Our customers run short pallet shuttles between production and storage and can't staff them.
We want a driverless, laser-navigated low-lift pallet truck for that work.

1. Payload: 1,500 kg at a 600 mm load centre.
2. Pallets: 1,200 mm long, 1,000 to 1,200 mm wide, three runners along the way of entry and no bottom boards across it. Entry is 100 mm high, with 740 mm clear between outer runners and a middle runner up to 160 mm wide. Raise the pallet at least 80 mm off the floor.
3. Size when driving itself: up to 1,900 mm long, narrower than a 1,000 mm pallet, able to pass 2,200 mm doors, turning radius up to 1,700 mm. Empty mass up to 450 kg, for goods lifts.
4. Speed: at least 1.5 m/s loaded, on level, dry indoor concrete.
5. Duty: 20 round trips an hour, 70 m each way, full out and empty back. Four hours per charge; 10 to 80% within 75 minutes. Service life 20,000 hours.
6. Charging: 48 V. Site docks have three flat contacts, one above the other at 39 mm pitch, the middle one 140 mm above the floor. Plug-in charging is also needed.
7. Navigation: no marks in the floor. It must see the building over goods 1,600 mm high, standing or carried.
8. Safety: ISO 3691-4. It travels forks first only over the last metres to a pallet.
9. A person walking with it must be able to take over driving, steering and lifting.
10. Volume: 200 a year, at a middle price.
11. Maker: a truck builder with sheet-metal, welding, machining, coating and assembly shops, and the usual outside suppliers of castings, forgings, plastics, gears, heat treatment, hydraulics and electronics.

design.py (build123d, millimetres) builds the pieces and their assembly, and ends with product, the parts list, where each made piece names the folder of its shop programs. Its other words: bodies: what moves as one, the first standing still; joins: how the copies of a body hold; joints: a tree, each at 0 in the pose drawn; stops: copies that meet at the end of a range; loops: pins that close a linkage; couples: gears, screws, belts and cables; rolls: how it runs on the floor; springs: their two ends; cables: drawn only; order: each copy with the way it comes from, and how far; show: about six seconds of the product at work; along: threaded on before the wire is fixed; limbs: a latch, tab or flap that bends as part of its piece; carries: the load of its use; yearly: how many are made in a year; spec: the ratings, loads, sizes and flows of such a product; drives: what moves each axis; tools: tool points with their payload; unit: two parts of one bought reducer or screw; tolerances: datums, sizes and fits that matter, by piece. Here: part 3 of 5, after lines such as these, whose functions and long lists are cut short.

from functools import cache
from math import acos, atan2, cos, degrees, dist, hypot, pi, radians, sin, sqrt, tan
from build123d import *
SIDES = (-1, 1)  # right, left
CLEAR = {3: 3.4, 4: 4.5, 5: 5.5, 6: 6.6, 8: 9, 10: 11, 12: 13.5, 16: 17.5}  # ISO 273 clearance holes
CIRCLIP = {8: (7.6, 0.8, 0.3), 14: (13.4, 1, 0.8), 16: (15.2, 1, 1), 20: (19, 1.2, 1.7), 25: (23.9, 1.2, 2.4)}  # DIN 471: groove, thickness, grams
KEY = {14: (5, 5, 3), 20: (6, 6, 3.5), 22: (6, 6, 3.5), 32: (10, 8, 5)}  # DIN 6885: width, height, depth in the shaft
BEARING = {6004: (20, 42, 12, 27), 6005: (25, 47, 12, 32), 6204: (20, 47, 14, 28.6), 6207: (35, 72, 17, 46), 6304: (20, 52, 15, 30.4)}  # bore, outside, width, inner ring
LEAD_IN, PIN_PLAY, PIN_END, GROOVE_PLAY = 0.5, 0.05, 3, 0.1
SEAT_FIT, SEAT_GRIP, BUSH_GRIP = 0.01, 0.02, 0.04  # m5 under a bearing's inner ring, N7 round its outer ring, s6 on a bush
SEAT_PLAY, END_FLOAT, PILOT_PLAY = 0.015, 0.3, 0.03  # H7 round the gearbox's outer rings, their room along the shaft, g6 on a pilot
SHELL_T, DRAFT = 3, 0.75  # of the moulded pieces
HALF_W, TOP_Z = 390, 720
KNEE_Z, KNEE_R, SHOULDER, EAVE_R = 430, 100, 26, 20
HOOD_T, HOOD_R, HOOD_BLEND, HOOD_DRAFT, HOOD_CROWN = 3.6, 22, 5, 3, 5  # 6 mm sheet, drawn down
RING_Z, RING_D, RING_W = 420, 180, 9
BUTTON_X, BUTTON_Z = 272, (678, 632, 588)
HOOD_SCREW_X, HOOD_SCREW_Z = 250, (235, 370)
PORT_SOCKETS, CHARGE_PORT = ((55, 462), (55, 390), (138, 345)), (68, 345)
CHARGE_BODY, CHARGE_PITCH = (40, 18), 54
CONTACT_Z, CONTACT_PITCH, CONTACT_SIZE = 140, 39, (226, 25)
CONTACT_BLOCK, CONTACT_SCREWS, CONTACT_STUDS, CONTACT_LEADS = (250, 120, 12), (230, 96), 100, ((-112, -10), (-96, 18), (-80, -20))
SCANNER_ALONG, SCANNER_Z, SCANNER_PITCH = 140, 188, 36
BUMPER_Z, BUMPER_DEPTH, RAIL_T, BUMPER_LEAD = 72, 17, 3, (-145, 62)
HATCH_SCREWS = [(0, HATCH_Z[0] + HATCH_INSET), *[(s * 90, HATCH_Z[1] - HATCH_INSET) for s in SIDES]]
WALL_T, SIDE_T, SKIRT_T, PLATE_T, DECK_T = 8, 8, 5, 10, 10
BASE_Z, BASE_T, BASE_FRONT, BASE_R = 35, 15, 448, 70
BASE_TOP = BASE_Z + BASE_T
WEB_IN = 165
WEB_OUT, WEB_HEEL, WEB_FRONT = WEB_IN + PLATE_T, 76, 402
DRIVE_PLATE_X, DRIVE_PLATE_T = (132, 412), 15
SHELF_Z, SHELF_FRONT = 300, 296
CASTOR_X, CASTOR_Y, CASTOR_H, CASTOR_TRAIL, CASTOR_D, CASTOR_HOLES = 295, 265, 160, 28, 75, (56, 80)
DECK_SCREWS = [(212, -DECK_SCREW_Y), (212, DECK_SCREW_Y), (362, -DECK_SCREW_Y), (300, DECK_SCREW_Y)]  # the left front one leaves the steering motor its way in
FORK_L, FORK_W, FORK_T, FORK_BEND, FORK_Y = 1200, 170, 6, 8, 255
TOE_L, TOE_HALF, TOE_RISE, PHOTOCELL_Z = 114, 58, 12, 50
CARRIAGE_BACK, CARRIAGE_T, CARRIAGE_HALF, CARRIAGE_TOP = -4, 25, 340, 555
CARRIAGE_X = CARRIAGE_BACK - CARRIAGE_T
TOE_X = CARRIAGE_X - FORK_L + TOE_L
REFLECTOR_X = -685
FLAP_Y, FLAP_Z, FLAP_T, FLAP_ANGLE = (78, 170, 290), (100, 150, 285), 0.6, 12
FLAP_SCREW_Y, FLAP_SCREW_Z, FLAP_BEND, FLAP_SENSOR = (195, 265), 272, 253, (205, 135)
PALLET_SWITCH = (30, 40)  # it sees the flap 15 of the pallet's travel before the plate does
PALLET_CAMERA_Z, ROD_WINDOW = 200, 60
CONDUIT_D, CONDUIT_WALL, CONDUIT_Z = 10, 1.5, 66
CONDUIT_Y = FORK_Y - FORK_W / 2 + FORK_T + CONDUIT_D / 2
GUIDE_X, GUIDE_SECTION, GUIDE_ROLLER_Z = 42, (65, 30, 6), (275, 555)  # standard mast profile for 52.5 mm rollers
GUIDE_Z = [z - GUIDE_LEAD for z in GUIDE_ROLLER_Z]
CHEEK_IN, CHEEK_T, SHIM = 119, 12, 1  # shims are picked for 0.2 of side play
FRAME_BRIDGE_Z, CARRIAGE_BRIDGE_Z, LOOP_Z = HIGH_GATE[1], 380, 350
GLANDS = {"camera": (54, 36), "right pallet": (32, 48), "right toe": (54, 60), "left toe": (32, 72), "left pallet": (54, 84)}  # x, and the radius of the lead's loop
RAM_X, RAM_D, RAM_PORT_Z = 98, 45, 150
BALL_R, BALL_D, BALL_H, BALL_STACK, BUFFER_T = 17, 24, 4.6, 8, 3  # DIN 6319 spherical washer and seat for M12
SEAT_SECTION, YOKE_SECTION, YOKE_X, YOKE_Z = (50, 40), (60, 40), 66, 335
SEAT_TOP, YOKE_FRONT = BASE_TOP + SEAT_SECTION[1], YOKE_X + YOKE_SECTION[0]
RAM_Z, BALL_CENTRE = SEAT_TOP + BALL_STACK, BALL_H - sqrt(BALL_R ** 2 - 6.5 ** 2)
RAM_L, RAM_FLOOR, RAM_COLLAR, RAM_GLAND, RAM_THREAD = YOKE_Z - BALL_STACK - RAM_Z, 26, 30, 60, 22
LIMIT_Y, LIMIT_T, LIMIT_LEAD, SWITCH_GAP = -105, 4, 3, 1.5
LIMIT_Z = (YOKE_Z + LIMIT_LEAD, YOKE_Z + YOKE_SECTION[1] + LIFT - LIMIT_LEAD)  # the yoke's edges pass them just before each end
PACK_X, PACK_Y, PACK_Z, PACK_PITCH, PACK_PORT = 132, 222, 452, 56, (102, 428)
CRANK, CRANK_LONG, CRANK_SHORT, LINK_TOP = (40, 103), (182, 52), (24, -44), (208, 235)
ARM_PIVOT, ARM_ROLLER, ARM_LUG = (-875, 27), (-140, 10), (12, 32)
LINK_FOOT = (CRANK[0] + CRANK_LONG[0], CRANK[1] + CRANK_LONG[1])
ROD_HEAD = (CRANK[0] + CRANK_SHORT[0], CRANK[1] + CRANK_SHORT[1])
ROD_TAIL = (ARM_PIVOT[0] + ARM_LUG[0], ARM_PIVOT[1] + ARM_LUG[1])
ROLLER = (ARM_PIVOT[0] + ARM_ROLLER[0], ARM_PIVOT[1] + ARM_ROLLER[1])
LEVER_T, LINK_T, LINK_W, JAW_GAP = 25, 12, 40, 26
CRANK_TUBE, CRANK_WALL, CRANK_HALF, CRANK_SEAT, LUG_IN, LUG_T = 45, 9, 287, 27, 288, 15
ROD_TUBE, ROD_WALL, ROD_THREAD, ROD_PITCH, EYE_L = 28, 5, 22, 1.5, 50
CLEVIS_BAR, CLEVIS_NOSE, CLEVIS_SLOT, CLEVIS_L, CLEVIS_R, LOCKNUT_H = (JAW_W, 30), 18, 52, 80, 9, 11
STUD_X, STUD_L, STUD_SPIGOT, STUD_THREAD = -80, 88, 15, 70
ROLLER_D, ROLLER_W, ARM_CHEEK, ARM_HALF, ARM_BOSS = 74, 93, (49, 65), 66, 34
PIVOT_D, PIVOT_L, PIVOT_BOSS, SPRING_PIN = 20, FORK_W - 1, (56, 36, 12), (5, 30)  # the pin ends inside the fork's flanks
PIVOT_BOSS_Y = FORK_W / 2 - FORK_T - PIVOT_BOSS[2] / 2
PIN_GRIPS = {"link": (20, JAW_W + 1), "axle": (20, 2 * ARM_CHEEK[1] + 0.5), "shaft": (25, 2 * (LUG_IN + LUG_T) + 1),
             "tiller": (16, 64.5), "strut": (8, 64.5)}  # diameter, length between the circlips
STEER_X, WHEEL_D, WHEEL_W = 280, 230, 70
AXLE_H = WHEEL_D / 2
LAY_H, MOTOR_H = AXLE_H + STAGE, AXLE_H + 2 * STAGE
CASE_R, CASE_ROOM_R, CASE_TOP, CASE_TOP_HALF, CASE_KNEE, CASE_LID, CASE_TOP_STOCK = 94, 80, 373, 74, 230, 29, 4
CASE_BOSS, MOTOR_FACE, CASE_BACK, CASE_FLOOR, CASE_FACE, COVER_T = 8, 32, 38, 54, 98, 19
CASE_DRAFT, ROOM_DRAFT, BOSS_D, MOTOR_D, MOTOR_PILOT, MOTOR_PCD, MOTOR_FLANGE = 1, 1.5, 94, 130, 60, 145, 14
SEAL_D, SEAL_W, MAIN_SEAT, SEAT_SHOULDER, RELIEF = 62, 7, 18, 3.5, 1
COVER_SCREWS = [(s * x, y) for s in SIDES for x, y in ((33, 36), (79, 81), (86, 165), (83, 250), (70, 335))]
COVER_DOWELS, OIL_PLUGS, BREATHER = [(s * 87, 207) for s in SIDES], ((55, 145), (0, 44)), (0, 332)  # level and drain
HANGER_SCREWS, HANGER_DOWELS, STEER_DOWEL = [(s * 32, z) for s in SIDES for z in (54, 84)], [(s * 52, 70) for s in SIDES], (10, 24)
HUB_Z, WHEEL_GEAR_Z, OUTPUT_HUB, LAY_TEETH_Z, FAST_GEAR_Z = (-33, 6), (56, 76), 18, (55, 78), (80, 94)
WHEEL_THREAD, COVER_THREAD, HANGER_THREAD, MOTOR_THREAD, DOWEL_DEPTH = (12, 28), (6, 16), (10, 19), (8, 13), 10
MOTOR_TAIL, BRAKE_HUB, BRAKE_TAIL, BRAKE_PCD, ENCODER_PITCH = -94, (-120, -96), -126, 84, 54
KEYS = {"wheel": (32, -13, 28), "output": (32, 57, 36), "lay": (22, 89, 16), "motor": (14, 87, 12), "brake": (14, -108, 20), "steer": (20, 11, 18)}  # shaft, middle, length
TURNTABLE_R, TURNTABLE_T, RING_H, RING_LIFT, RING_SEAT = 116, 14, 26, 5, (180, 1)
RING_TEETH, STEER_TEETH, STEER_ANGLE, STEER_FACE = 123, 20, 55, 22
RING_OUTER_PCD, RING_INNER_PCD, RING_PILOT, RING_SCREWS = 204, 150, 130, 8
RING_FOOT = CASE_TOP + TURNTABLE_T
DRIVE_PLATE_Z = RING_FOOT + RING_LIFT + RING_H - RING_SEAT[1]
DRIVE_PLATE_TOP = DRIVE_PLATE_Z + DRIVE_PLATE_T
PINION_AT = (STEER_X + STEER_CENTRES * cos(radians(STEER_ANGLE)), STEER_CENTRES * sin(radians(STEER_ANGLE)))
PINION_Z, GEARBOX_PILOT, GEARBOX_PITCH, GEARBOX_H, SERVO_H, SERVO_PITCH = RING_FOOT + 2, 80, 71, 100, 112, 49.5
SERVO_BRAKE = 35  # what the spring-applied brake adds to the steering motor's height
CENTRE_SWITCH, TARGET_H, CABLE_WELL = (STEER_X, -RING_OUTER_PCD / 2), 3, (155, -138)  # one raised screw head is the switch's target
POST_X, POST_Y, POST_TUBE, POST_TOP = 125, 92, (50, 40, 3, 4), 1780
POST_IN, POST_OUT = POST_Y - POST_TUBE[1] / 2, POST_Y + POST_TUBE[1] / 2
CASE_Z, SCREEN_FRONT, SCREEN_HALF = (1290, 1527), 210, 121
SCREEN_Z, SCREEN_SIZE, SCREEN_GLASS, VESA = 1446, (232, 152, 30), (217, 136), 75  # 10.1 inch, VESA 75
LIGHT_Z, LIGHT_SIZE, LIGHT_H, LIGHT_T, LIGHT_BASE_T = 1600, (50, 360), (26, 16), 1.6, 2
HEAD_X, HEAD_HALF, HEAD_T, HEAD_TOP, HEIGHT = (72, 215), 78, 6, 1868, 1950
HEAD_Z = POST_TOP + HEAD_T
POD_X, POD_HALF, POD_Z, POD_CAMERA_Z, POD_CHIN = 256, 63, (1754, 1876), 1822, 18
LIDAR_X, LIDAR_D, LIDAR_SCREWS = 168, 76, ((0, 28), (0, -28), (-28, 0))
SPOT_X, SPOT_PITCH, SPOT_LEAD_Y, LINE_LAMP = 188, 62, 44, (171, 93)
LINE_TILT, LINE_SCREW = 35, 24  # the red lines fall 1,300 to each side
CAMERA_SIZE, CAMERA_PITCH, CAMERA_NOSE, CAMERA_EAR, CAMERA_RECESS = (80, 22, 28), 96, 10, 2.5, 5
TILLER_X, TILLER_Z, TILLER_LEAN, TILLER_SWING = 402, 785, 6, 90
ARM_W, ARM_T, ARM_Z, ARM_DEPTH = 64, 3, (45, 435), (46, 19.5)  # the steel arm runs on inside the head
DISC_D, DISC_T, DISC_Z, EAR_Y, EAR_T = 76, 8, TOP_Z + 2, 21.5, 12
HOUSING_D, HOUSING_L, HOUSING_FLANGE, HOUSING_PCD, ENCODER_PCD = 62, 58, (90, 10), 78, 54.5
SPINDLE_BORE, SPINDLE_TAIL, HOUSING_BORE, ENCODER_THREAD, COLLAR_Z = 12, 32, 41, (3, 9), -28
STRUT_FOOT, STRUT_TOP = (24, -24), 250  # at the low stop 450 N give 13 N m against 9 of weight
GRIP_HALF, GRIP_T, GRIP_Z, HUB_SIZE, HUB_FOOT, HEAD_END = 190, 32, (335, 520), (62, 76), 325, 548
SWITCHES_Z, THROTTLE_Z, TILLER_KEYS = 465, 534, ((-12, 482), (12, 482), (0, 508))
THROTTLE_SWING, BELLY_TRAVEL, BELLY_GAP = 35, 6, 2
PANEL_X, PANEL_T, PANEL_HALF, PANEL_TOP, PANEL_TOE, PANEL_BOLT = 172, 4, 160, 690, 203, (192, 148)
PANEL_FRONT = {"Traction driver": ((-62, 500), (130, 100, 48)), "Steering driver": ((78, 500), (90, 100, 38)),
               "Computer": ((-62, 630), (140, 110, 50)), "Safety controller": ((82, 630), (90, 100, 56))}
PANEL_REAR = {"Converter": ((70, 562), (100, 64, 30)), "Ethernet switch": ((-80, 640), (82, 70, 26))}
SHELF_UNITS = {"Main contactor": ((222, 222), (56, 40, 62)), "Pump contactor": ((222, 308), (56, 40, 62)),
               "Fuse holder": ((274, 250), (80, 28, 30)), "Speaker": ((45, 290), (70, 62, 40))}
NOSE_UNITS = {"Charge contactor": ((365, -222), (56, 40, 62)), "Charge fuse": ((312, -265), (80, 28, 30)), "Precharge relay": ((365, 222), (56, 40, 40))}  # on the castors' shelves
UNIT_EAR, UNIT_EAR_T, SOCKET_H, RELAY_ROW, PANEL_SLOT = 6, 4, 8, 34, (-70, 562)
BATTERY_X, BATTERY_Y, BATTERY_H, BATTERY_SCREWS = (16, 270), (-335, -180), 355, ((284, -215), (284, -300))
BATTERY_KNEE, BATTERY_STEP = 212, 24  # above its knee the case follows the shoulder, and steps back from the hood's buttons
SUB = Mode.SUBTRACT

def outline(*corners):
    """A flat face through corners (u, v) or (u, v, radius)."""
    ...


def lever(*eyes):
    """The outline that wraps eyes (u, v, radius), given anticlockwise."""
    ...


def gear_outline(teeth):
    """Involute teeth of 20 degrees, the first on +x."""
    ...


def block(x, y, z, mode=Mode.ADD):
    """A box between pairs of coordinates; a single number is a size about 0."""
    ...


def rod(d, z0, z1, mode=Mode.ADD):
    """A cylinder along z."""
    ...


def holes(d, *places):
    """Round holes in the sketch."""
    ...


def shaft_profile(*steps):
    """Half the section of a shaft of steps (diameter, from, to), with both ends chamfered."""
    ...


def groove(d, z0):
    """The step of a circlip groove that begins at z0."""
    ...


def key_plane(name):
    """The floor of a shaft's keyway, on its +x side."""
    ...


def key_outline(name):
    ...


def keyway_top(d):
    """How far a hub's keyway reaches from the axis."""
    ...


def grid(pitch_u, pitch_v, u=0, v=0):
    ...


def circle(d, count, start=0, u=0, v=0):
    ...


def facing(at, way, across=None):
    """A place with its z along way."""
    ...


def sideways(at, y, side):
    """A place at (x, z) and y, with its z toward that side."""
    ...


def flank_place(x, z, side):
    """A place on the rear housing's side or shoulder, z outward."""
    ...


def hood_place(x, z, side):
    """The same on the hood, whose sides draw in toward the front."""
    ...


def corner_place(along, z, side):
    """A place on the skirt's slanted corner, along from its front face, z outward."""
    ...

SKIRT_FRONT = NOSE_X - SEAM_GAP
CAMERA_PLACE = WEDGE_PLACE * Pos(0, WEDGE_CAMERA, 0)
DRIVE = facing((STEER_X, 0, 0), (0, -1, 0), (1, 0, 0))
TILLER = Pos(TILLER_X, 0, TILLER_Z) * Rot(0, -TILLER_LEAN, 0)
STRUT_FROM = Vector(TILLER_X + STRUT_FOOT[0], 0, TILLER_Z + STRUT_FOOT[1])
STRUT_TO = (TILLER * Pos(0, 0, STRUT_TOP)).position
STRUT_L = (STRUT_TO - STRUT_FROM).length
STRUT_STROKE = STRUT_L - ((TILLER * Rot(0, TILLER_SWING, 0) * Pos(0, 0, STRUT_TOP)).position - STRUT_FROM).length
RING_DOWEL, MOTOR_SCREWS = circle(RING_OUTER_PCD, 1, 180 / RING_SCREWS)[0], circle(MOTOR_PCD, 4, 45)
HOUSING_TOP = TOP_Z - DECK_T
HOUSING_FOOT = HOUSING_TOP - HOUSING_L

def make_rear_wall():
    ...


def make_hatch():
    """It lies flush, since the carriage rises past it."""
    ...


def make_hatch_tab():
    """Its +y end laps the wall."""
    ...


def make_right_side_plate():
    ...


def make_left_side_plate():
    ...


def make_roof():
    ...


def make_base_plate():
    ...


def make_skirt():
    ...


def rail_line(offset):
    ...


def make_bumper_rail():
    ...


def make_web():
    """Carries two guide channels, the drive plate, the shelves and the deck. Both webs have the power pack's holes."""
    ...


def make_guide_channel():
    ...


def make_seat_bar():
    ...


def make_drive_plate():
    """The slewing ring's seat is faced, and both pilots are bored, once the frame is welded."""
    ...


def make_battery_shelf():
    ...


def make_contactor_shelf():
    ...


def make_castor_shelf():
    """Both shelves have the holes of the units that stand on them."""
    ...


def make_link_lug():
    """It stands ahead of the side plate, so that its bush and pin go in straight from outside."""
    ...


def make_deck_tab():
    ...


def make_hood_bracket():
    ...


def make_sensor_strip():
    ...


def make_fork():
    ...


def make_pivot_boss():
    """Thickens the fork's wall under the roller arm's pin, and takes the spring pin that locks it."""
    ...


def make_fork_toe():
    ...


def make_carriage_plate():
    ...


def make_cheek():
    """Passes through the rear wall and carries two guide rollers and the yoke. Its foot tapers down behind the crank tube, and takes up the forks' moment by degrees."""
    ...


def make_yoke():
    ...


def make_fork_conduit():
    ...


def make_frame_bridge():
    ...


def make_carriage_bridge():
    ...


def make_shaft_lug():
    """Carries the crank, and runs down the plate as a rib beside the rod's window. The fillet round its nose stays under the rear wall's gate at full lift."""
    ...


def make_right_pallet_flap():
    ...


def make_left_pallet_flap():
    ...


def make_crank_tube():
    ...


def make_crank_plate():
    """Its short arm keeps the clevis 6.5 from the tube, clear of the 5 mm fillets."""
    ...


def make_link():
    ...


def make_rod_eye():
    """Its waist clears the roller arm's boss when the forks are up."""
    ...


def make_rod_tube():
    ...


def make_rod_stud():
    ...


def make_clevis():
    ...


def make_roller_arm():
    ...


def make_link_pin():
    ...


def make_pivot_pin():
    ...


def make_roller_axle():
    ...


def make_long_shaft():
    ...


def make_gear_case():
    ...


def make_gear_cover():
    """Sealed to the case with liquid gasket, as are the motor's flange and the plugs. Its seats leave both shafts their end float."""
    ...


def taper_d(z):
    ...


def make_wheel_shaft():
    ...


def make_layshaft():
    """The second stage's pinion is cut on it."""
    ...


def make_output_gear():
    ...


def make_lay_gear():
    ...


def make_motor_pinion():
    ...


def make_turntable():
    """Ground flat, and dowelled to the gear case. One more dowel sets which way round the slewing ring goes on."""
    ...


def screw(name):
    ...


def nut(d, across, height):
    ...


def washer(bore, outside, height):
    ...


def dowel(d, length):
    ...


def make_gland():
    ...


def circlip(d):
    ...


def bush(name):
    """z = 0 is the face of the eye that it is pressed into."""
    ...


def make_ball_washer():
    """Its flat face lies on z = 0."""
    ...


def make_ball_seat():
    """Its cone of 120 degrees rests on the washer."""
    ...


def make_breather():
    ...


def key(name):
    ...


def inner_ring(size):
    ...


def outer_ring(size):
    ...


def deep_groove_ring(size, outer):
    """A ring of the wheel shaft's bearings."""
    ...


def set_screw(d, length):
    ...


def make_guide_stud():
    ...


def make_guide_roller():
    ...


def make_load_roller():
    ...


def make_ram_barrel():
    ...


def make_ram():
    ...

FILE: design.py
def make_pump_block():
    """Gear pump, relief, check and lowering valves, and the regulator that limits the lowering speed. The origin lies on the motor's axis, level with the screws."""
    face = WEB_OUT - PACK_Y
    with BuildPart() as pump:
        block(90, (face, 45), (-37, 13))
        with Locations(sideways((0, -12), 45, 1)):
            rod(20, 0, 6)
            rod(36, 6, 42)
        with Locations(*[sideways((s * PACK_PITCH / 2, 0), face, 1) for s in SIDES]):
            rod(8, 0, 18, SUB)
        with Locations(sideways((PACK_PORT[0] - PACK_X, PACK_PORT[1] - PACK_Z), face, 1)):
            rod(13.2, 0, 13, SUB)  # G1/4
    return pump.part


def make_pump_motor():
    with BuildPart() as motor:
        rod(80, 13, 140)
        rod(84, 95, 125)
        rod(40, 140, 146)
        with Locations(*[facing((0, s * 13, 108), (1, 0, 0)) for s in SIDES]):
            rod(10, 0, 50)
    return motor.part


def make_oil_tank():
    with BuildPart() as tank:
        rod(88, -144, -37)
        fillet(tank.edges().sort_by(Axis.Z)[0], 12)
        block((30, 66), 22, (-72, -52))
        with Locations((57, 0)):  # filler and breather
            rod(20, -72, -20)
    return tank.part


def make_hose_elbow():
    with BuildPart() as elbow:
        rod(13.2, -11, 0)
        rod(19, 0, 35)
        with Locations(facing((0, 0, 26), (0, -1, 0))):
            rod(15, 0, 24)
    return elbow.part


def make_wheel_centre():
    bore, rim = KEYS["wheel"][0], WHEEL_D - 30
    with BuildPart() as centre:
        rod(rim, -WHEEL_W / 2, WHEEL_W / 2)
        rod(rim - 16, -WHEEL_W / 2, -18, SUB)
        rod(rim - 16, -4, WHEEL_W / 2, SUB)
        rod(64, *HUB_Z)
        with Locations((0, 0, sum(HUB_Z) / 2)):
            Cone(*[taper_d(z) / 2 for z in HUB_Z], HUB_Z[1] - HUB_Z[0], mode=SUB)
        block((0, keyway_top(bore)), KEY[bore][0], HUB_Z, SUB)
    return centre.part


def make_wheel_tyre():
    with BuildPart() as tyre:
        rod(WHEEL_D, -WHEEL_W / 2, WHEEL_W / 2)
        fillet(tyre.edges().filter_by(GeomType.CIRCLE), 6)
        rod(WHEEL_D - 30, -WHEEL_W / 2, WHEEL_W / 2, SUB)
    return tyre.part


def make_traction_stator():
    with BuildPart() as stator:
        rod(MOTOR_D, MOTOR_TAIL, MOTOR_FACE)
        with BuildSketch(Plane.XY.offset(MOTOR_FACE)):
            RectangleRounded(MOTOR_D, MOTOR_D, 12)
            holes(CLEAR[8], *MOTOR_SCREWS)
        extrude(amount=-MOTOR_FLANGE)
        for z in (MOTOR_TAIL + 16, MOTOR_FACE - 20):  # seams of the end shields
            rod(MOTOR_D, z, z + 2, SUB)
            rod(MOTOR_D - 3, z, z + 2)
        rod(MOTOR_PILOT - 0.05, MOTOR_FACE, MOTOR_FACE + 4)
        block((18, 42), (45, 66), (-28, -2))  # power socket
        rod(72, MOTOR_TAIL + 18, MOTOR_FACE - 20, SUB)
        rod(22.1, MOTOR_TAIL, MOTOR_FACE + 4, SUB)
        with Locations(*circle(BRAKE_PCD, 3, 30)):
            rod(5, MOTOR_TAIL, MOTOR_TAIL + 11, SUB)
    return stator.part


def make_traction_rotor():
    neck = groove(14, BRAKE_HUB[0] - CIRCLIP[14][1] - GROOVE_PLAY)
    with BuildPart() as rotor:
        with BuildSketch(Plane.XZ):
            add(shaft_profile((8, BRAKE_TAIL - 8, BRAKE_TAIL + 2), (14, BRAKE_TAIL + 2, neck[1]), neck, (14, *BRAKE_HUB), (22, BRAKE_HUB[1], MOTOR_TAIL + 18.1),
                              (71, MOTOR_TAIL + 18.1, MOTOR_FACE - 20.1), (22, MOTOR_FACE - 20.1, FAST_GEAR_Z[0]), (14, *FAST_GEAR_Z), groove(14, FAST_GEAR_Z[1]), (14, groove(14, FAST_GEAR_Z[1])[2], CASE_FACE - 1)))
        revolve(axis=Axis.Z)
        for name in ("motor", "brake"):
            extrude(key_plane(name) * key_outline(name), amount=10, mode=SUB)
    return rotor.part


def make_brake_body():
    with BuildPart() as brake:
        rod(100, BRAKE_TAIL, MOTOR_TAIL)
        block((-46, -34), (20, 40), (-116, -104))
        rod(72, MOTOR_TAIL - 10.1, MOTOR_TAIL - 2.9, SUB)
        rod(28, BRAKE_TAIL, MOTOR_TAIL, SUB)
        with Locations(*circle(BRAKE_PCD, 3, 30)):
            rod(CLEAR[5], BRAKE_TAIL, MOTOR_TAIL, SUB)
        with GridLocations(ENCODER_PITCH, 0, 2, 1):
            rod(3, BRAKE_TAIL, BRAKE_TAIL + 7, SUB)
    return brake.part


def make_brake_disc():
    with BuildPart() as disc:
        rod(70, MOTOR_TAIL - 10, MOTOR_TAIL - 3)
        rod(25, *BRAKE_HUB)
        rod(14, *BRAKE_HUB, SUB)
        block((0, keyway_top(14)), KEY[14][0], BRAKE_HUB, SUB)
    return disc.part


def make_motor_encoder():
    with BuildPart() as encoder:
        rod(44, BRAKE_TAIL - 17, BRAKE_TAIL)
        block(ENCODER_PITCH + 8, 10, (BRAKE_TAIL - 3, BRAKE_TAIL))
        block(16, (0, 27), (BRAKE_TAIL - 14, BRAKE_TAIL - 4))
        rod(10, BRAKE_TAIL - 9, BRAKE_TAIL, SUB)
        with GridLocations(ENCODER_PITCH, 0, 2, 1):
            rod(CLEAR[3], BRAKE_TAIL - 3, BRAKE_TAIL, SUB)
    return encoder.part


def raceway(r):
    """What lies inside the slewing ring's parting, at radius r."""
    middle = (RING_H + RING_LIFT) / 2
    return outline((0, 0), (r, 0), (r, middle - 5), (r + 5, middle), (r, middle + 5), (r, 2 * RING_H), (0, 2 * RING_H))


def make_slewing_gear():
    with BuildPart() as ring:
        extrude(gear_outline(RING_TEETH).rotate(Axis.Z, STEER_ANGLE), amount=RING_H)
        revolve(Plane.XZ * raceway(88.1), Axis.Z, mode=SUB)
        with Locations(*circle(RING_OUTER_PCD, RING_SCREWS)):
            rod(CLEAR[8], 0, RING_H, SUB)
            rod(14, RING_H - 9, RING_H, SUB)
        with Locations(RING_DOWEL):
            rod(STEER_DOWEL[0], 0, STEER_DOWEL[1] / 2 + 2, SUB)
    return ring.part


def make_slewing_hub():
    top = RING_LIFT + RING_H
    with BuildPart() as ring:
        revolve(Plane.XZ * raceway(88), Axis.Z)
        block(300, 300, (RING_LIFT, top), Mode.INTERSECT)
        rod(RING_PILOT - PILOT_PLAY, top, top + 3)
        rod(RING_PILOT - 8, 0, top + 3, SUB)
        with Locations(*circle(RING_INNER_PCD, RING_SCREWS, 180 / RING_SCREWS)):
            rod(8, top - 19, top, SUB)
    return ring.part


def make_gearbox_case():
    with BuildPart() as case:
        with BuildSketch():
            RectangleRounded(GEARBOX_PITCH + 17, GEARBOX_PITCH + 17, 8)
            holes(CLEAR[6], *grid(GEARBOX_PITCH, GEARBOX_PITCH))
        extrude(amount=8)
        rod(GEARBOX_PILOT - PILOT_PLAY, -3, 0)
        chamfer(case.edges().sort_by(Axis.Z)[0], LEAD_IN)
        rod(76, 8, GEARBOX_H - 15)
        with BuildSketch(Plane.XY.offset(GEARBOX_H)):
            RectangleRounded(62, 62, 6)
            holes(5, *grid(SERVO_PITCH, SERVO_PITCH))
        extrude(amount=-15)
        rod(25.1, -3, GEARBOX_H, SUB)
        rod(56, 24.9, 60.1, SUB)
    return case.part


def make_gearbox_output():
    """The planet carrier; z = 0 is the pinion's lower face."""
    rise = DRIVE_PLATE_TOP - PINION_Z
    with BuildPart() as output:
        with BuildSketch(Plane.XZ):
            add(shaft_profile((20, 0.5, STEER_FACE), (25, STEER_FACE, rise + 25), (55, rise + 25, rise + 50)))
        revolve(axis=Axis.Z)
        rod(6, 0, 17, SUB)
        extrude(key_plane("steer") * key_outline("steer"), amount=10, mode=SUB)
    return output.part


def make_gearbox_sun():
    with BuildPart() as sun:
        rod(32, 50.1, 60)
        rod(25, 60, GEARBOX_H - 1)
        rod(14, GEARBOX_H - 27, GEARBOX_H, SUB)
        block((0, keyway_top(14)), KEY[14][0], (GEARBOX_H - 27, GEARBOX_H), SUB)
    return sun.part


def make_steering_stator():
    with BuildPart() as stator:
        with BuildSketch():
            RectangleRounded(60, 60, 5)
            holes(CLEAR[5], *grid(SERVO_PITCH, SERVO_PITCH))
        extrude(amount=6)
        with BuildSketch(Plane.XY.offset(6)):
            RegularPolygon(27.5, 8, major_radius=False, rotation=22.5)
        extrude(amount=SERVO_H + SERVO_BRAKE - 28)
        rod(52, SERVO_H + SERVO_BRAKE - 22, SERVO_H + SERVO_BRAKE)  # the encoder's cap, above the brake
        for z in (SERVO_H - 44, SERVO_H - 12):
            block((-36, -20), 16, (z - 7, z + 7))
        rod(31, 11.9, 76.1, SUB)
        rod(14.1, 0, 88 + SERVO_BRAKE, SUB)
    return stator.part


def make_steering_rotor():
    with BuildPart() as rotor:
        rod(14, -26, 86 + SERVO_BRAKE)
        block((0, keyway_top(14) - 0.3), KEY[14][0], (-24, -6))  # its key
        rod(30, 12, 76)
    return rotor.part


def make_strut_barrel():
    """From its upper eye, along z."""
    with BuildPart() as barrel:
        rod(19, 12, 140)
        rod(9, 0, 12)
        with Locations(sideways((0, 0), 0, 1)):
            rod(15, ARM_T + 0.25 - ARM_W / 2, ARM_W / 2 - ARM_T - 0.25)
            rod(8.05, -ARM_W, ARM_W, SUB)
        rod(15, 122 - STRUT_STROKE, 134, SUB)
        rod(8.1, 134, 140, SUB)
    return barrel.part


def make_strut_rod():
    half = EAR_Y - EAR_T / 2 - 0.25
    with BuildPart() as piston:
        rod(14.9, 124, 132)
        rod(8, 132, STRUT_L)
        with Locations(sideways((0, STRUT_L), 0, 1)):
            rod(15, -half, half)
            rod(8.05, -half, half, SUB)
    return piston.part


# Bought units: electrics and sensors

def unit(length, width, height, fins=False, rows=(0,)):
    """A cased unit that stands on two ears, with rows of keyed sockets on top."""
    with BuildPart() as case:
        with BuildSketch():
            RectangleRounded(length, width, 4)
        extrude(amount=height)
        block(length + 4 * UNIT_EAR, 24, (0, UNIT_EAR_T))
        block(length, width, (0, 1), SUB)
        with GridLocations(length + 2 * UNIT_EAR, 0, 2, 1):
            rod(CLEAR[4], 0, UNIT_EAR_T, SUB)
        with Locations(*[(0, row) for row in rows]):
            block(0.8 * length, 14, (height, height + SOCKET_H))
        if fins:
            with Locations(*[(0, s * y) for s in SIDES for y in range(16, width // 2 - 4, 8)]):
                block(length, 4, (height - 10, height), SUB)
    return case.part


def make_battery():
    """It slides in from the front, under the lifting eye's nut."""
    outer, inner = BATTERY_Y
    eave = outer + (BATTERY_H - BATTERY_KNEE) * tan(radians(SHOULDER))
    with BuildPart() as battery:
        with BuildSketch(Plane.YZ.offset(BATTERY_X[0])):
            add(outline((outer, 0), (inner, 0), (inner, BATTERY_H), (eave, BATTERY_H), (outer, BATTERY_KNEE)))
        extrude(amount=BATTERY_X[1] - BATTERY_X[0])
        fillet(battery.edges().filter_by(Plane.YZ).filter_by(Axis.Y, reverse=True), 8)
        block((BATTERY_X[1] - BATTERY_STEP, BATTERY_X[1]), BATTERY_Y, (BATTERY_KNEE, BATTERY_H), SUB)
        block((BATTERY_X[1], BATTERY_X[1] + 24), (BATTERY_Y[0] + 15, BATTERY_Y[1] - 15), (0, 3))
        block((BATTERY_X[1], BATTERY_X[1] + 6), (BATTERY_Y[0] + 20, BATTERY_Y[1] - 15), (BATTERY_KNEE - 80, BATTERY_KNEE - 15))  # power and CAN sockets
        with Locations(*BATTERY_SCREWS):
            rod(CLEAR[8], 0, 3, SUB)
    return battery.part


def make_contact_block():
    with BuildPart() as plate:
        with BuildSketch():
            RectangleRounded(*CONTACT_BLOCK[:2], 6)
        extrude(amount=CONTACT_BLOCK[2])
        with Locations(*CONTACT_LEADS):
            rod(14, -8, 0)
        with Locations(*grid(*CONTACT_SCREWS)):
            rod(5, 0, 9, SUB)
        with GridLocations(0, CONTACT_PITCH, 1, 3):
            block(*CONTACT_SIZE, (CONTACT_BLOCK[2] - 2, CONTACT_BLOCK[2]), SUB)
        with GridLocations(CONTACT_STUDS, CONTACT_PITCH, 2, 3):
            rod(6, 0, CONTACT_BLOCK[2], SUB)
            rod(12, 0, 5, SUB)
    return plate.part


def make_contact_bar():
    with BuildPart() as bar:
        block(*CONTACT_SIZE, (-2, 4))
        chamfer(bar.faces().sort_by(Axis.Z)[-1].edges(), 1.5)
        with GridLocations(CONTACT_STUDS, 0, 2, 1):  # terminal studs and their nuts
            rod(6, 1 - CONTACT_BLOCK[2], 0)
            rod(10, 1 - CONTACT_BLOCK[2], 5 - CONTACT_BLOCK[2])
    return bar.part


def make_contact_edge():
    line = rail_line(RAIL_T + BUMPER_DEPTH)
    with BuildPart() as edge:
        with BuildSketch(Plane.XY.offset(BASE_Z)):
            add(outline(*line))
        extrude(amount=BUMPER_Z - BASE_Z)
        fillet([e for face in edge.faces().filter_by(Plane.XY) for e in face.edges() if e.center().X > line[0][0] + 1], BUMPER_DEPTH - 3)
        with BuildSketch():
            add(outline(*rail_line(RAIL_T)))
        extrude(amount=BUMPER_Z, mode=SUB)
    return edge.part


def make_scanner_body():
    """It hangs on the skirt with its optics downward."""
    with BuildPart() as body:
        block(54, (-43, 15), (0, 54))
        fillet(body.edges().filter_by(Axis.Y).group_by(Axis.Z)[-1], 6)
        rod(12, -12, 0)
        with GridLocations(SCANNER_PITCH, 0, 2, 1):
            rod(4, 0, 9, SUB)
    return body.part


def make_scanner_optics():
    with BuildPart() as optics:
        with Locations(facing((0, -43, 27), (0, -1, 0))):
            rod(52, 0, 45)
        fillet(optics.edges().sort_by(Axis.Y)[0], 5)
    return optics.part


def make_lidar_body():
    with BuildPart() as body:
        rod(LIDAR_D, 0, HEAD_TOP - HEAD_Z + 4)
        with Locations(facing((0, 0, 40), (-1, 0, 0))):
            rod(14, 0, LIDAR_D / 2 + 8)
        with Locations(*LIDAR_SCREWS):
            rod(5, 0, 9, SUB)
    return body.part


def make_lidar_optics():
    with BuildPart() as optics:
        rod(LIDAR_D - 6, 0, 44)
        rod(LIDAR_D, 44, 56)
        fillet(optics.edges().sort_by(Axis.Z)[-1], 4)
    return optics.part


def make_camera():
    """z = 0 is its window."""
    with BuildPart() as camera:
        with BuildSketch():
            RectangleRounded(*CAMERA_SIZE[:2], 6.5)
        extrude(amount=-CAMERA_SIZE[2])
        block(CAMERA_PITCH + 10, 12, (-CAMERA_NOSE - CAMERA_EAR, -CAMERA_NOSE))
        with GridLocations(CAMERA_PITCH, 0, 2, 1):
            rod(CLEAR[4], -CAMERA_SIZE[2], 0, SUB)
        with GridLocations(26, 0, 3, 1):
            rod(11, -1, 0, SUB)
    return camera.part


def make_screen():
    with BuildPart() as screen:
        block(*SCREEN_SIZE[:2], (0, SCREEN_SIZE[2]))
        fillet(screen.edges().filter_by(Axis.Z), 2)
        block(SCREEN_GLASS[0] + 2.4, SCREEN_GLASS[1] + 2.4, (SCREEN_SIZE[2] - 1.5, SCREEN_SIZE[2]), SUB)
        rod(18, -8, 0)
        with Locations(*grid(VESA, VESA)):
            rod(4, 0, 9, SUB)
    return screen.part


def make_screen_glass():
    with BuildPart() as glass:
        block(*SCREEN_GLASS, (SCREEN_SIZE[2] - 1.5, SCREEN_SIZE[2]))
    return glass.part


def make_ring_light():
    with BuildPart() as ring:
        rod(RING_D, 0, 3)
        rod(RING_D - 2 * RING_W, 0, 3, SUB)
        fillet(ring.faces().sort_by(Axis.Z)[-1].edges(), 2)
    return ring.part


def make_spot_lamp():
    with BuildPart() as lamp:
        with BuildSketch():
            SlotOverall(SPOT_PITCH + 12, 16, rotation=90)
            holes(CLEAR[4], *[(0, s * SPOT_PITCH / 2) for s in SIDES])
        extrude(amount=-3)
        rod(16, -26, -3)
        with Locations((0, 0, -44)):
            Sphere(26)
        split(bisect_by=Plane((10, 0, -58), z_dir=(0.6, 0, -0.8)), keep=Keep.BOTTOM)
    return lamp.part


def make_line_lamp():
    """Its foot leans it toward +y, with its line along x. The lead passes through the foot's spigot."""
    with BuildPart() as lamp:
        with BuildSketch():
            with Locations((0, -LINE_SCREW / 2)):
                SlotCenterToCenter(LINE_SCREW, 16, rotation=90)
            holes(CLEAR[4], (0, -LINE_SCREW))
        extrude(amount=-3)
        rod(7.7, 0, HEAD_T)
        rod(14, -16, -3)
        with Locations(Pos(0, 0, -16) * Rot(LINE_TILT, 0, 0)):
            rod(26, -18, 4)
        fillet(lamp.edges().filter_by(GeomType.CIRCLE).sort_by(Axis.Z)[0], 6)
    return lamp.part


def panel_device(head_d, head_h, edge):
    """A device for a 22.5 mm panel hole, with its M22 body behind the panel."""
    with BuildPart() as device:
        rod(head_d, 0, head_h)
        fillet(device.edges().sort_by(Axis.Z)[-1], edge)
        rod(22, -26, 0)
    return device.part


def make_stop_button():
    collar = panel_device(30, 9, 1)
    with BuildPart() as button:
        rod(42, 12, 24)
        fillet(button.edges().sort_by(Axis.Z)[-1], 8)
        rod(20, 9, 12)
        add(collar)
    return button.part


def make_key_switch():
    collar = panel_device(31, 11, 3)
    with BuildPart() as switch:
        block(7, 26, (11, 23))
        fillet(switch.edges().filter_by(Axis.X).group_by(Axis.Z)[-1], 5)
        add(collar)
    return switch.part


def make_charge_socket():
    with BuildPart() as socket:
        with BuildSketch():
            RectangleRounded(CHARGE_PITCH + 12, CHARGE_BODY[1] + 6, 4)
            holes(CLEAR[4], *[(s * CHARGE_PITCH / 2, 0) for s in SIDES])
        extrude(amount=3)
        block(*CHARGE_BODY, (-34, 5))
    return socket.part


def threaded_sensor(d, length):
    """z = 0 is its sensing face."""
    with BuildPart() as sensor:
        rod(d, -length, 0)
        chamfer(sensor.edges().filter_by(GeomType.CIRCLE), LEAD_IN)
    return sensor.part


def make_reflector():
    with BuildPart() as reflector:
        with BuildSketch():
            RectangleRounded(38, 50, 4)
        extrude(amount=1.5)
    return reflector.part


def make_tiller_encoder():
    """z = 0 lies on the housing's foot."""
    with BuildPart() as encoder:
        rod(HOUSING_D, -24, 0)
        rod(40, -4, 0, SUB)
        rod(28.1, -24, 0, SUB)
        rod(34.1, -18.1, -9.9, SUB)
        block((-38, -28), 14, (-20, -6))
        with Locations(*circle(ENCODER_PCD, 2, 90)):
            rod(CLEAR[3], -24, 0, SUB)
    return encoder.part


def make_encoder_sleeve():
    with BuildPart() as sleeve:
        rod(28, -24, -5)
        rod(34, -18, -10)
        rod(28, COLLAR_Z, -24)
        rod(32, COLLAR_Z - 3.5, COLLAR_Z + 3.5)
        rod(20, -SPINDLE_TAIL, 0, SUB)
        with Locations(sideways((0, COLLAR_Z), 0, 1)):
            rod(4, 0, 16, SUB)
    return sleeve.part


def make_switch_unit():
    """Throttle sensor, belly switch, and the lift, lower and horn keys."""
    with BuildPart() as switches:
        block(HUB_SIZE[0] - 2 * SHELL_T, 44, (SWITCHES_Z, THROTTLE_Z))
        block(30, 44, (THROTTLE_Z, HEAD_END - 4))
        with Locations(*[facing((0, y, z), (-1, 0, 0)) for y, z in TILLER_KEYS]):
            rod(16, 0, HUB_SIZE[0] / 2 + 4)
        with Locations(sideways((0, THROTTLE_Z), 0, 1)):
            rod(8.1, -HUB_SIZE[1], HUB_SIZE[1], SUB)
        rod(15, HEAD_END - 4, HEAD_END + BELLY_GAP)
        rod(10.1, HEAD_END - 3 - BELLY_TRAVEL, HEAD_END + BELLY_GAP, SUB)
    return switches.part


def make_butterfly():
    """Its wings rise from the axis, so that they clear the grips over their whole swing."""
    with BuildPart() as butterfly:
        with BuildSketch(*[Plane.XZ.offset(s * (HUB_SIZE[1] / 2 + 15)) for s in SIDES]):
            add(lever((0, THROTTLE_Z, 11), (32, THROTTLE_Z + 12, 6), (-32, THROTTLE_Z + 12, 6)))
        extrude(amount=14, both=True)
        with Locations(sideways((0, THROTTLE_Z), 0, 1)):
            rod(8, -HUB_SIZE[1] / 2 - 2, HUB_SIZE[1] / 2 + 2)
    return butterfly.part


def make_belly_button():
    """Its skirt goes down over the hub's end."""
    rim = HEAD_END + BELLY_GAP
    with BuildPart() as button:
        block(HUB_SIZE[0], HUB_SIZE[1] - 4, (rim, rim + 18))
        fillet(button.edges().filter_by(Axis.Z), 14)
        fillet(button.faces().sort_by(Axis.Z)[-1].edges(), 12)
        with BuildSketch(Plane.XY.offset(rim)):
            RectangleRounded(HUB_SIZE[0] - 4, HUB_SIZE[1] - 8, 12)
        extrude(amount=BELLY_TRAVEL + 1, mode=SUB)
        rod(10, HEAD_END - 3, rim + BELLY_TRAVEL + 1)
    return button.part


# Places

def down(x, y, z):
    """A place with its z pointing down: a screw that goes in from below."""
    return facing((x, y, z), (0, 0, -1), (1, 0, 0))


def panel_front(y, z):
    return facing((PANEL_X + PANEL_T, y, z), (1, 0, 0), (0, 1, 0))


def panel_rear(y, z):
    return facing((PANEL_X, y, z), (-1, 0, 0), (0, -1, 0))


def eye_bushes(at, y, half):
    """Both faces of an eye that is 2 * half wide."""
    return [sideways(at, y + s * half, s) for s in SIDES]


def pin_clips(place, name):
    return [place * Rot(90 - 90 * s, 0, 0) * Pos(0, 0, PIN_GRIPS[name][1] / 2) for s in SIDES]


def ears(place, pitch, z):
    return [place * Pos(s * pitch / 2, 0, z) for s in SIDES]


FLIP = Rot(180, 0, 0)
WHEEL_AXIS, LAY_AXIS, MOTOR_AXIS = (DRIVE * Pos(0, height) for height in (AXLE_H, LAY_H, MOTOR_H))
KEYED = Rot(0, 0, 90)  # every key of the gear train points up
GEARBOX = Pos(*PINION_AT, DRIVE_PLATE_TOP)
PINION = Pos(*PINION_AT, PINION_Z) * Rot(0, 0, STEER_ANGLE + 180 / STEER_TEETH)
LINK_PINS = [sideways(at, s * FORK_Y, s) for at in (ROD_TAIL, ROD_HEAD, LINK_FOOT, LINK_TOP) for s in SIDES]
PIVOTS, AXLES = ([sideways(at, s * FORK_Y, s) for s in SIDES] for at in (ARM_PIVOT, ROLLER))
GUIDES = [sideways((GUIDE_X, z), s * (CHEEK_IN + CHEEK_T + SHIM), s) for s in SIDES for z in GUIDE_ROLLER_Z]
CASTORS = [Pos(CASTOR_X, s * CASTOR_Y) for s in SIDES]
RAM_ENDS = [down(RAM_X, 0, RAM_Z), Pos(RAM_X, 0, RAM_Z + RAM_L)]
LINE_LAMPS = [Pos(LINE_LAMP[0], s * LINE_LAMP[1], POST_TOP) * Rot(0, 0, 90 - 90 * s) for s in SIDES]
SCANNERS = [corner_place(SCANNER_ALONG, SCANNER_Z, s) for s in SIDES]
LIGHTS = [facing((POST_X, s * POST_OUT, LIGHT_Z), (0, s, 0), (-s, 0, 0)) for s in SIDES]
CAMERAS = [facing((CARRIAGE_BACK - CAMERA_NOSE, 0, PALLET_CAMERA_Z), (-1, 0, 0), (0, -1, 0)), CAMERA_PLACE * Pos(0, 0, -CAMERA_RECESS),
           facing((POD_X - CAMERA_RECESS, 0, POD_CAMERA_Z), (1, 0, 0), (0, 1, 0))]
PALLET_SWITCHES = [facing((CARRIAGE_X + 0.5, s * FLAP_SENSOR[0], FLAP_SENSOR[1]), (-1, 0, 0)) for s in SIDES]  # sunk, so that the plate stops the pallet
LIFT_SWITCHES = [facing((YOKE_FRONT + SWITCH_GAP, LIMIT_Y, z), (-1, 0, 0)) for z in LIMIT_Z]
CENTRE = down(*CENTRE_SWITCH, RING_FOOT + RING_H - 1 + TARGET_H + SWITCH_GAP)
CONTACTS = facing((SKIRT_FRONT, 0, CONTACT_Z), (1, 0, 0), (0, 1, 0))
SCREEN = facing((SCREEN_FRONT - SCREEN_SIZE[2], 0, SCREEN_Z), (1, 0, 0), (0, 1, 0))
BUTTONS = [[hood_place(BUTTON_X, z, s) for s in SIDES] for z in BUTTON_Z]
HOOD_SCREWS = [hood_place(HOOD_SCREW_X, z, s) for s in SIDES for z in HOOD_SCREW_Z]
SOCKETS = [flank_place(x, z, -1) for x, z in PORT_SOCKETS]

UNITS = {**{name: (panel_front(*at), size) for name, (at, size) in PANEL_FRONT.items()}, **{name: (panel_rear(*at), size) for name, (at, size) in PANEL_REAR.items()},
         **{name: (Pos(*at, SHELF_Z) * Rot(0, 0, 90), size) for name, (at, size) in SHELF_UNITS.items()},
         **{name: (Pos(*at, CASTOR_H + PLATE_T) * Rot(0, 0, 90), size) for name, (at, size) in NOSE_UNITS.items()}}
HOUSING = Pos(TILLER_X, 0, HOUSING_FOOT)
STRUT = facing(STRUT_TO, STRUT_FROM - STRUT_TO, (STRUT_FROM - STRUT_TO).cross(Vector(0, 1, 0)))
TILLER_PINS = {"tiller": TILLER * sideways((0, 0), 0, 1), "strut": TILLER * sideways((0, STRUT_TOP), 0, 1)}


def placed_unit(name, **words):
    place, size = UNITS[name]
    return place * unit(*size, **words)


def at(places, shape):
    return [place * shape for place in places]


if __name__ == "__main__":
    assembly = Compound(children=[
        Pos(0, 0, BASE_Z) * make_base_plate(),  # Base plate-1
        Location() * make_rear_wall(),  # Rear wall-1
        *at([facing((WALL_T, y, z), (1, 0, 0), (0, 1 if y else -1, 0)) for y, z in HATCH_SCREWS], make_hatch_tab()),  # Hatch tab
        Location() * make_hatch(),  # Hatch-1
        *at([facing((0, y, z), (-1, 0, 0)) for y, z in HATCH_SCREWS], screw("Hatch screw")),  # Hatch screw
        Location() * make_right_side_plate(),  # Right side plate-1
        Location() * make_left_side_plate(),  # Left side plate-1
        Pos(0, 0, TOP_Z - PLATE_T) * make_roof(),  # Roof-1
        Location() * make_skirt(),  # Skirt-1
        Location() * make_bumper_rail(),  # Bumper rail-1
        *at([Pos(0, s * (WEB_IN + PLATE_T / 2)) for s in SIDES], make_web()),  # Web
        *at([Pos(GUIDE_X, s * WEB_IN, z) * Rot(0, 0, 90 + 90 * s) for s in SIDES for z in GUIDE_Z], make_guide_channel()),  # Guide channel
        Pos(WEB_HEEL + SEAT_SECTION[0] / 2, 0, BASE_TOP) * make_seat_bar(),  # Seat bar-1
        Pos(0, 0, DRIVE_PLATE_Z) * make_drive_plate(),  # Drive plate-1
        Pos(0, 0, SHELF_Z - PLATE_T) * make_battery_shelf(),  # Battery shelf-1
        Pos(0, 0, SHELF_Z - PLATE_T) * make_contactor_shelf(),  # Contactor shelf-1
        *at([Pos(0, 0, CASTOR_H + PLATE_T / 2) * Rot(90 - 90 * s, 0, 0) for s in SIDES], make_castor_shelf()),  # Castor shelf
        *at([Pos(LINK_TOP[0], s * FORK_Y, LINK_TOP[1]) * Rot(0, 0, 90 + 90 * s) for s in SIDES], make_link_lug()),  # Link lug
        *at([Pos(x, y, HOUSING_TOP - PLATE_T) for x, y in DECK_SCREWS], make_deck_tab()),  # Deck tab
        *at([hood_place(HOOD_SCREW_X, sum(HOOD_SCREW_Z) / 2, s) * Pos(0, 0, -HOOD_T - SIDE_T) for s in SIDES], make_hood_bracket()),  # Hood bracket
        facing((DRIVE_PLATE_X[0], LIMIT_Y, sum(LIMIT_Z) / 2), (-1, 0, 0), (0, -1, 0)) * make_sensor_strip(),  # Sensor strip-1

        *at([Pos(0, s * FORK_Y) for s in SIDES], make_fork()),  # Fork
        *at([Pos(TOE_X, s * FORK_Y) for s in SIDES], make_fork_toe()),  # Fork toe
        *at([Pos(ARM_PIVOT[0], s * (FORK_Y + k * PIVOT_BOSS_Y), ARM_PIVOT[1]) for s in SIDES for k in SIDES], make_pivot_boss()),  # Pivot boss
        Pos(CARRIAGE_X, 0) * make_carriage_plate(),  # Carriage plate-1
        *at([Pos(0, s * (CHEEK_IN + CHEEK_T / 2)) for s in SIDES], make_cheek()),  # Cheek
        Pos(YOKE_X + YOKE_SECTION[0] / 2, 0, YOKE_Z) * make_yoke(),  # Yoke-1
        *at([Pos(CRANK[0], s * (LUG_IN + LUG_T / 2), CRANK[1]) for s in SIDES], make_shaft_lug()),  # Shaft lug
        Pos(CARRIAGE_X, 0) * make_right_pallet_flap(),  # Right pallet flap-1
        Pos(CARRIAGE_X, 0) * make_left_pallet_flap(),  # Left pallet flap-1
        *at([facing((CARRIAGE_X - FLAP_T, s * y, FLAP_SCREW_Z), (-1, 0, 0)) for s in SIDES for y in FLAP_SCREW_Y], screw("Flap screw")),  # Flap screw
        *at(PALLET_SWITCHES, threaded_sensor(*PALLET_SWITCH)),  # Pallet switch
        *at([facing((CARRIAGE_BACK, s * FLAP_SENSOR[0], FLAP_SENSOR[1]), (1, 0, 0), (0, 1, 0)) for s in SIDES], nut(PALLET_SWITCH[0], 36, 5)),  # Pallet switch nut
        *at([facing((TOE_X - TOE_L, s * FORK_Y, PHOTOCELL_Z), (-1, 0, 0)) for s in SIDES], threaded_sensor(18, 50)),  # Photocell
        *at([facing((TOE_X - TOE_L + FORK_T, s * FORK_Y, PHOTOCELL_Z), (1, 0, 0)) for s in SIDES], nut(18, 24, 4)),  # Photocell nut
        *at([sideways((REFLECTOR_X, 45), s * (FORK_Y + FORK_W / 2), s) for s in SIDES], make_reflector()),  # Reflector
        *at(CAMERAS, make_camera()),  # Camera
        *at(ears(CAMERAS[0] * FLIP, CAMERA_PITCH, CAMERA_NOSE + CAMERA_EAR), screw("Pallet camera screw")),  # Pallet camera screw
        *at([p for camera in CAMERAS[1:] for p in ears(camera * FLIP, CAMERA_PITCH, CAMERA_NOSE + CAMERA_EAR)], screw("Camera screw")),  # Camera screw
        *at(GUIDES, make_guide_stud()),  # Guide stud
        *at([p * Pos(0, 0, 5.2) for p in GUIDES], make_guide_roller()),  # Guide roller
        *at([p * FLIP for p in GUIDES], washer(16.1, 22, SHIM)),  # Guide shim
        *at([p * FLIP * Pos(0, 0, CHEEK_T + SHIM) for p in GUIDES], nut(16, 24, 14.8)),  # Guide nut
        Pos(0, 0, FRAME_BRIDGE_Z) * make_frame_bridge(),  # Frame bridge-1
        Pos(0, 0, CARRIAGE_BRIDGE_Z) * make_carriage_bridge(),  # Carriage bridge-1
        *at([down(x, s * y, z) for s, z in ((1, CARRIAGE_BRIDGE_Z), (-1, FRAME_BRIDGE_Z)) for x, y in GLANDS.values()], make_gland()),  # Gland
        *at([facing((TOE_X, s * CONDUIT_Y, CONDUIT_Z), (1, 0, 0)) for s in SIDES], make_fork_conduit()),  # Fork conduit

        sideways(CRANK, 0, 1) * make_crank_tube(),  # Crank tube-1
        *at([Pos(CRANK[0], s * FORK_Y, CRANK[1]) for s in SIDES], make_crank_plate()),  # Crank plate
        sideways(CRANK, 0, 1) * make_long_shaft(),  # Long shaft-1
        *at([Pos((LINK_TOP[0] + LINK_FOOT[0]) / 2, s * FORK_Y + k * (JAW_GAP + LINK_T) / 2, (LINK_TOP[1] + LINK_FOOT[1]) / 2)
             * Rot(0, degrees(atan2(LINK_TOP[1] - LINK_FOOT[1], LINK_FOOT[0] - LINK_TOP[0])), 0) for s in SIDES for k in SIDES], make_link()),  # Link
        *at([Pos(ROD_TAIL[0], s * FORK_Y, ROD_TAIL[1]) for s in SIDES], make_rod_eye()),  # Rod eye
        *at([facing((ROD_TAIL[0] + EYE_L, s * FORK_Y, ROD_TAIL[1]), (1, 0, 0)) for s in SIDES], make_rod_tube()),  # Rod tube
        *at([facing((STUD_X, s * FORK_Y, ROD_HEAD[1]), (1, 0, 0)) for s in SIDES], make_rod_stud()),  # Rod stud
        *at([facing((ROD_HEAD[0] - CLEVIS_L, s * FORK_Y, ROD_HEAD[1]), (-1, 0, 0), (0, 1, 0)) for s in SIDES], nut(ROD_THREAD, 32, LOCKNUT_H)),  # Rod locknut
        *at([Pos(ROD_HEAD[0], s * FORK_Y, ROD_HEAD[1]) for s in SIDES], make_clevis()),  # Clevis
        *at([Pos(ARM_PIVOT[0], s * FORK_Y, ARM_PIVOT[1]) for s in SIDES], make_roller_arm()),  # Roller arm
        *at(LINK_PINS, make_link_pin()),  # Link pin
        *at(PIVOTS, make_pivot_pin()),  # Pivot pin
        *at([Pos(ARM_PIVOT[0], s * (FORK_Y + PIVOT_BOSS_Y), ARM_PIVOT[1] - SPRING_PIN[1] / 2) for s in SIDES], washer(3, SPRING_PIN[0] + BUSH_GRIP, SPRING_PIN[1])),  # Spring pin
        *at(AXLES, make_roller_axle()),  # Roller axle
        *at(AXLES, make_load_roller()),  # Load roller
        *at([p * Rot(90 - 90 * s, 0, 0) * Pos(0, 0, ROLLER_W / 2 - BEARING[6204][2]) for p in AXLES for s in SIDES], inner_ring(6204)),  # Roller bearing inner
        *at([p * Rot(90 - 90 * s, 0, 0) * Pos(0, 0, ROLLER_W / 2 - BEARING[6204][2]) for p in AXLES for s in SIDES], outer_ring(6204)),  # Roller bearing outer
        *at([p * Rot(90 - 90 * s, 0, 0) * Pos(0, 0, ROLLER_W / 2) for p in AXLES for s in SIDES], washer(20.1, 28, 2)),  # Roller spacer
        *at([*[sideways(eye, s * FORK_Y - LEVER_T / 2, -1) for eye in (ROD_TAIL, ROD_HEAD, LINK_FOOT) for s in SIDES], *[p * Pos(0, 0, LEVER_T / 2) for p in LINK_PINS[6:]]], bush("Link")),  # Link bush
        *at([p for s in SIDES for p in eye_bushes(ARM_PIVOT, s * FORK_Y, ARM_HALF)], bush("Pivot")),  # Pivot bush
        *at(eye_bushes(CRANK, 0, CRANK_HALF), bush("Crank")),  # Crank bush
        *at([p for place in LINK_PINS for p in pin_clips(place, "link")], circlip(20)),  # Link circlip
        *at([p for place in AXLES for p in pin_clips(place, "axle")], circlip(20)),  # Axle circlip
        *at(pin_clips(sideways(CRANK, 0, 1), "shaft"), circlip(25)),  # Shaft circlip

        Pos(RAM_X, 0, RAM_Z) * make_ram_barrel(),  # Ram barrel-1
        Pos(RAM_X, 0, RAM_Z) * make_ram(),  # Ram-1
        *at(RAM_ENDS, make_ball_washer()),  # Ball washer
        *at(RAM_ENDS, make_ball_seat()),  # Ball seat
        *at([down(RAM_X, 0, BASE_TOP), Pos(RAM_X, 0, YOKE_Z + YOKE_SECTION[1])], washer(12.5, BALL_D, BUFFER_T)),  # Ram buffer
        down(RAM_X, 0, BASE_TOP - BUFFER_T) * screw("Ram foot screw"),  # Ram foot screw-1
        Pos(RAM_X, 0, YOKE_Z + YOKE_SECTION[1] + BUFFER_T) * screw("Ram head screw"),  # Ram head screw-1
        Pos(PACK_X, PACK_Y, PACK_Z) * make_pump_block(),  # Pump block-1
        Pos(PACK_X, PACK_Y, PACK_Z) * make_pump_motor(),  # Pump motor-1
        Pos(PACK_X, PACK_Y, PACK_Z) * make_oil_tank(),  # Oil tank-1
        sideways(PACK_PORT, WEB_OUT, -1) * make_hose_elbow(),  # Hose elbow-1
        *at(ears(sideways((PACK_X, PACK_Z), WEB_IN, -1), PACK_PITCH, 0), screw("Pack screw")),  # Pack screw
        *at(LIFT_SWITCHES, threaded_sensor(12, 30)),  # Lift switch

        DRIVE * make_gear_case(),  # Gear case-1
        DRIVE * Pos(0, 0, CASE_FACE) * make_gear_cover(),  # Gear cover-1
        *at([DRIVE * Pos(x, y, CASE_FACE + COVER_T) for x, y in COVER_SCREWS], screw("Cover screw")),  # Cover screw
        *at([DRIVE * Pos(x, y, CASE_FACE - DOWEL_DEPTH) for x, y in COVER_DOWELS], dowel(6, 20)),  # Cover dowel
        *at([DRIVE * Pos(x, y, CASE_FACE + COVER_T) for x, y in OIL_PLUGS], set_screw(12, 12)),  # Oil plug
        DRIVE * Pos(*BREATHER, CASE_FACE + COVER_T) * make_breather(),  # Breather-1
        WHEEL_AXIS * KEYED * make_wheel_shaft(),  # Wheel shaft-1
        WHEEL_AXIS * KEYED * Pos(0, 0, WHEEL_GEAR_Z[1]) * FLIP * make_output_gear(),  # Output gear-1
        WHEEL_AXIS * KEYED * key_plane("output").location * key("output"),  # Output key-1
        WHEEL_AXIS * Pos(0, 0, MAIN_SEAT) * deep_groove_ring(6207, False),  # Wheel bearing inner-1
        WHEEL_AXIS * Pos(0, 0, MAIN_SEAT) * deep_groove_ring(6207, True),  # Wheel bearing outer-1
        WHEEL_AXIS * Pos(0, 0, CASE_BOSS + 1) * washer(35.05, SEAL_D, SEAL_W),  # Lip seal-1
        WHEEL_AXIS * Pos(0, 0, CASE_FACE) * deep_groove_ring(6304, False),  # Tail bearing inner-1
        WHEEL_AXIS * Pos(0, 0, CASE_FACE) * deep_groove_ring(6304, True),  # Tail bearing outer-1
        *at([LAY_AXIS * Pos(0, 0, z) for z in (CASE_FLOOR - BEARING[6004][2], CASE_FACE)], inner_ring(6004)),  # Gear bearing inner
        *at([LAY_AXIS * Pos(0, 0, z) for z in (CASE_FLOOR - BEARING[6004][2], CASE_FACE)], outer_ring(6004)),  # Gear bearing outer
        WHEEL_AXIS * KEYED * make_wheel_centre(),  # Wheel centre-1
        WHEEL_AXIS * make_wheel_tyre(),  # Wheel tyre-1
        WHEEL_AXIS * KEYED * key_plane("wheel").location * key("wheel"),  # Wheel key-1
        WHEEL_AXIS * Pos(0, 0, HUB_Z[0]) * FLIP * washer(13, 45, 6),  # Wheel washer-1
        WHEEL_AXIS * Pos(0, 0, HUB_Z[0] - 6) * FLIP * screw("Wheel screw"),  # Wheel screw-1
        LAY_AXIS * KEYED * make_layshaft(),  # Layshaft-1
        LAY_AXIS * KEYED * Pos(0, 0, FAST_GEAR_Z[0]) * make_lay_gear(),  # Lay gear-1
        LAY_AXIS * KEYED * key_plane("lay").location * key("lay"),  # Lay key-1
        MOTOR_AXIS * make_traction_stator(),  # Traction stator-1
        MOTOR_AXIS * KEYED * make_traction_rotor(),  # Traction rotor-1
        MOTOR_AXIS * KEYED * Pos(0, 0, FAST_GEAR_Z[0]) * make_motor_pinion(),  # Motor pinion-1
        MOTOR_AXIS * KEYED * key_plane("motor").location * key("motor"),  # Motor key-1
        MOTOR_AXIS * Pos(0, 0, FAST_GEAR_Z[1]) * circlip(14),  # Motor circlip-1
        *at([MOTOR_AXIS * Pos(x, y, MOTOR_FACE - MOTOR_FLANGE) * FLIP for x, y in MOTOR_SCREWS], screw("Motor screw")),  # Motor screw
        MOTOR_AXIS * make_brake_body(),  # Brake body-1
        MOTOR_AXIS * KEYED * make_brake_disc(),  # Brake disc-1
        MOTOR_AXIS * KEYED * key_plane("brake").location * key("brake"),  # Brake key-1
        MOTOR_AXIS * Pos(0, 0, BRAKE_HUB[0] - CIRCLIP[14][1]) * circlip(14),  # Brake circlip-1
        *at([MOTOR_AXIS * Pos(x, y, BRAKE_TAIL) * FLIP for x, y in circle(BRAKE_PCD, 3, 30)], screw("Brake screw")),  # Brake screw
        MOTOR_AXIS * make_motor_encoder(),  # Motor encoder-1
        *at(ears(MOTOR_AXIS * FLIP, ENCODER_PITCH, 3 - BRAKE_TAIL), screw("Encoder screw")),  # Encoder screw

        Pos(STEER_X, 0, CASE_TOP) * make_turntable(),  # Turntable-1
        *at([Pos(STEER_X + x, -z, RING_FOOT) for x, z in HANGER_SCREWS], screw("Hanger screw")),  # Hanger screw
        *at([Pos(STEER_X + x, -z, CASE_TOP - STEER_DOWEL[1] / 2) for x, z in HANGER_DOWELS], dowel(*STEER_DOWEL)),  # Hanger dowel
        Pos(STEER_X, 0, RING_FOOT - STEER_DOWEL[1] / 2) * Pos(RING_DOWEL) * dowel(*STEER_DOWEL),  # Ring dowel-1
        Pos(STEER_X, 0, RING_FOOT) * make_slewing_gear(),  # Slewing gear-1
        Pos(STEER_X, 0, RING_FOOT) * make_slewing_hub(),  # Slewing hub-1
        *at([Pos(x, y, RING_FOOT + RING_H - 9 + TARGET_H * (dist((x, y), CENTRE_SWITCH) < 1)) for x, y in circle(RING_OUTER_PCD, RING_SCREWS, 0, STEER_X)], screw("Turntable screw")),  # Turntable screw
        *at([Pos(x, y, DRIVE_PLATE_TOP) for x, y in circle(RING_INNER_PCD, RING_SCREWS, 180 / RING_SCREWS, STEER_X)], screw("Ring screw")),  # Ring screw
        GEARBOX * make_gearbox_case(),  # Gearbox case-1
        PINION * make_gearbox_output(),  # Gearbox output-1
        GEARBOX * make_gearbox_sun(),  # Gearbox sun-1
        GEARBOX * Pos(0, 0, GEARBOX_H) * make_steering_stator(),  # Steering stator-1
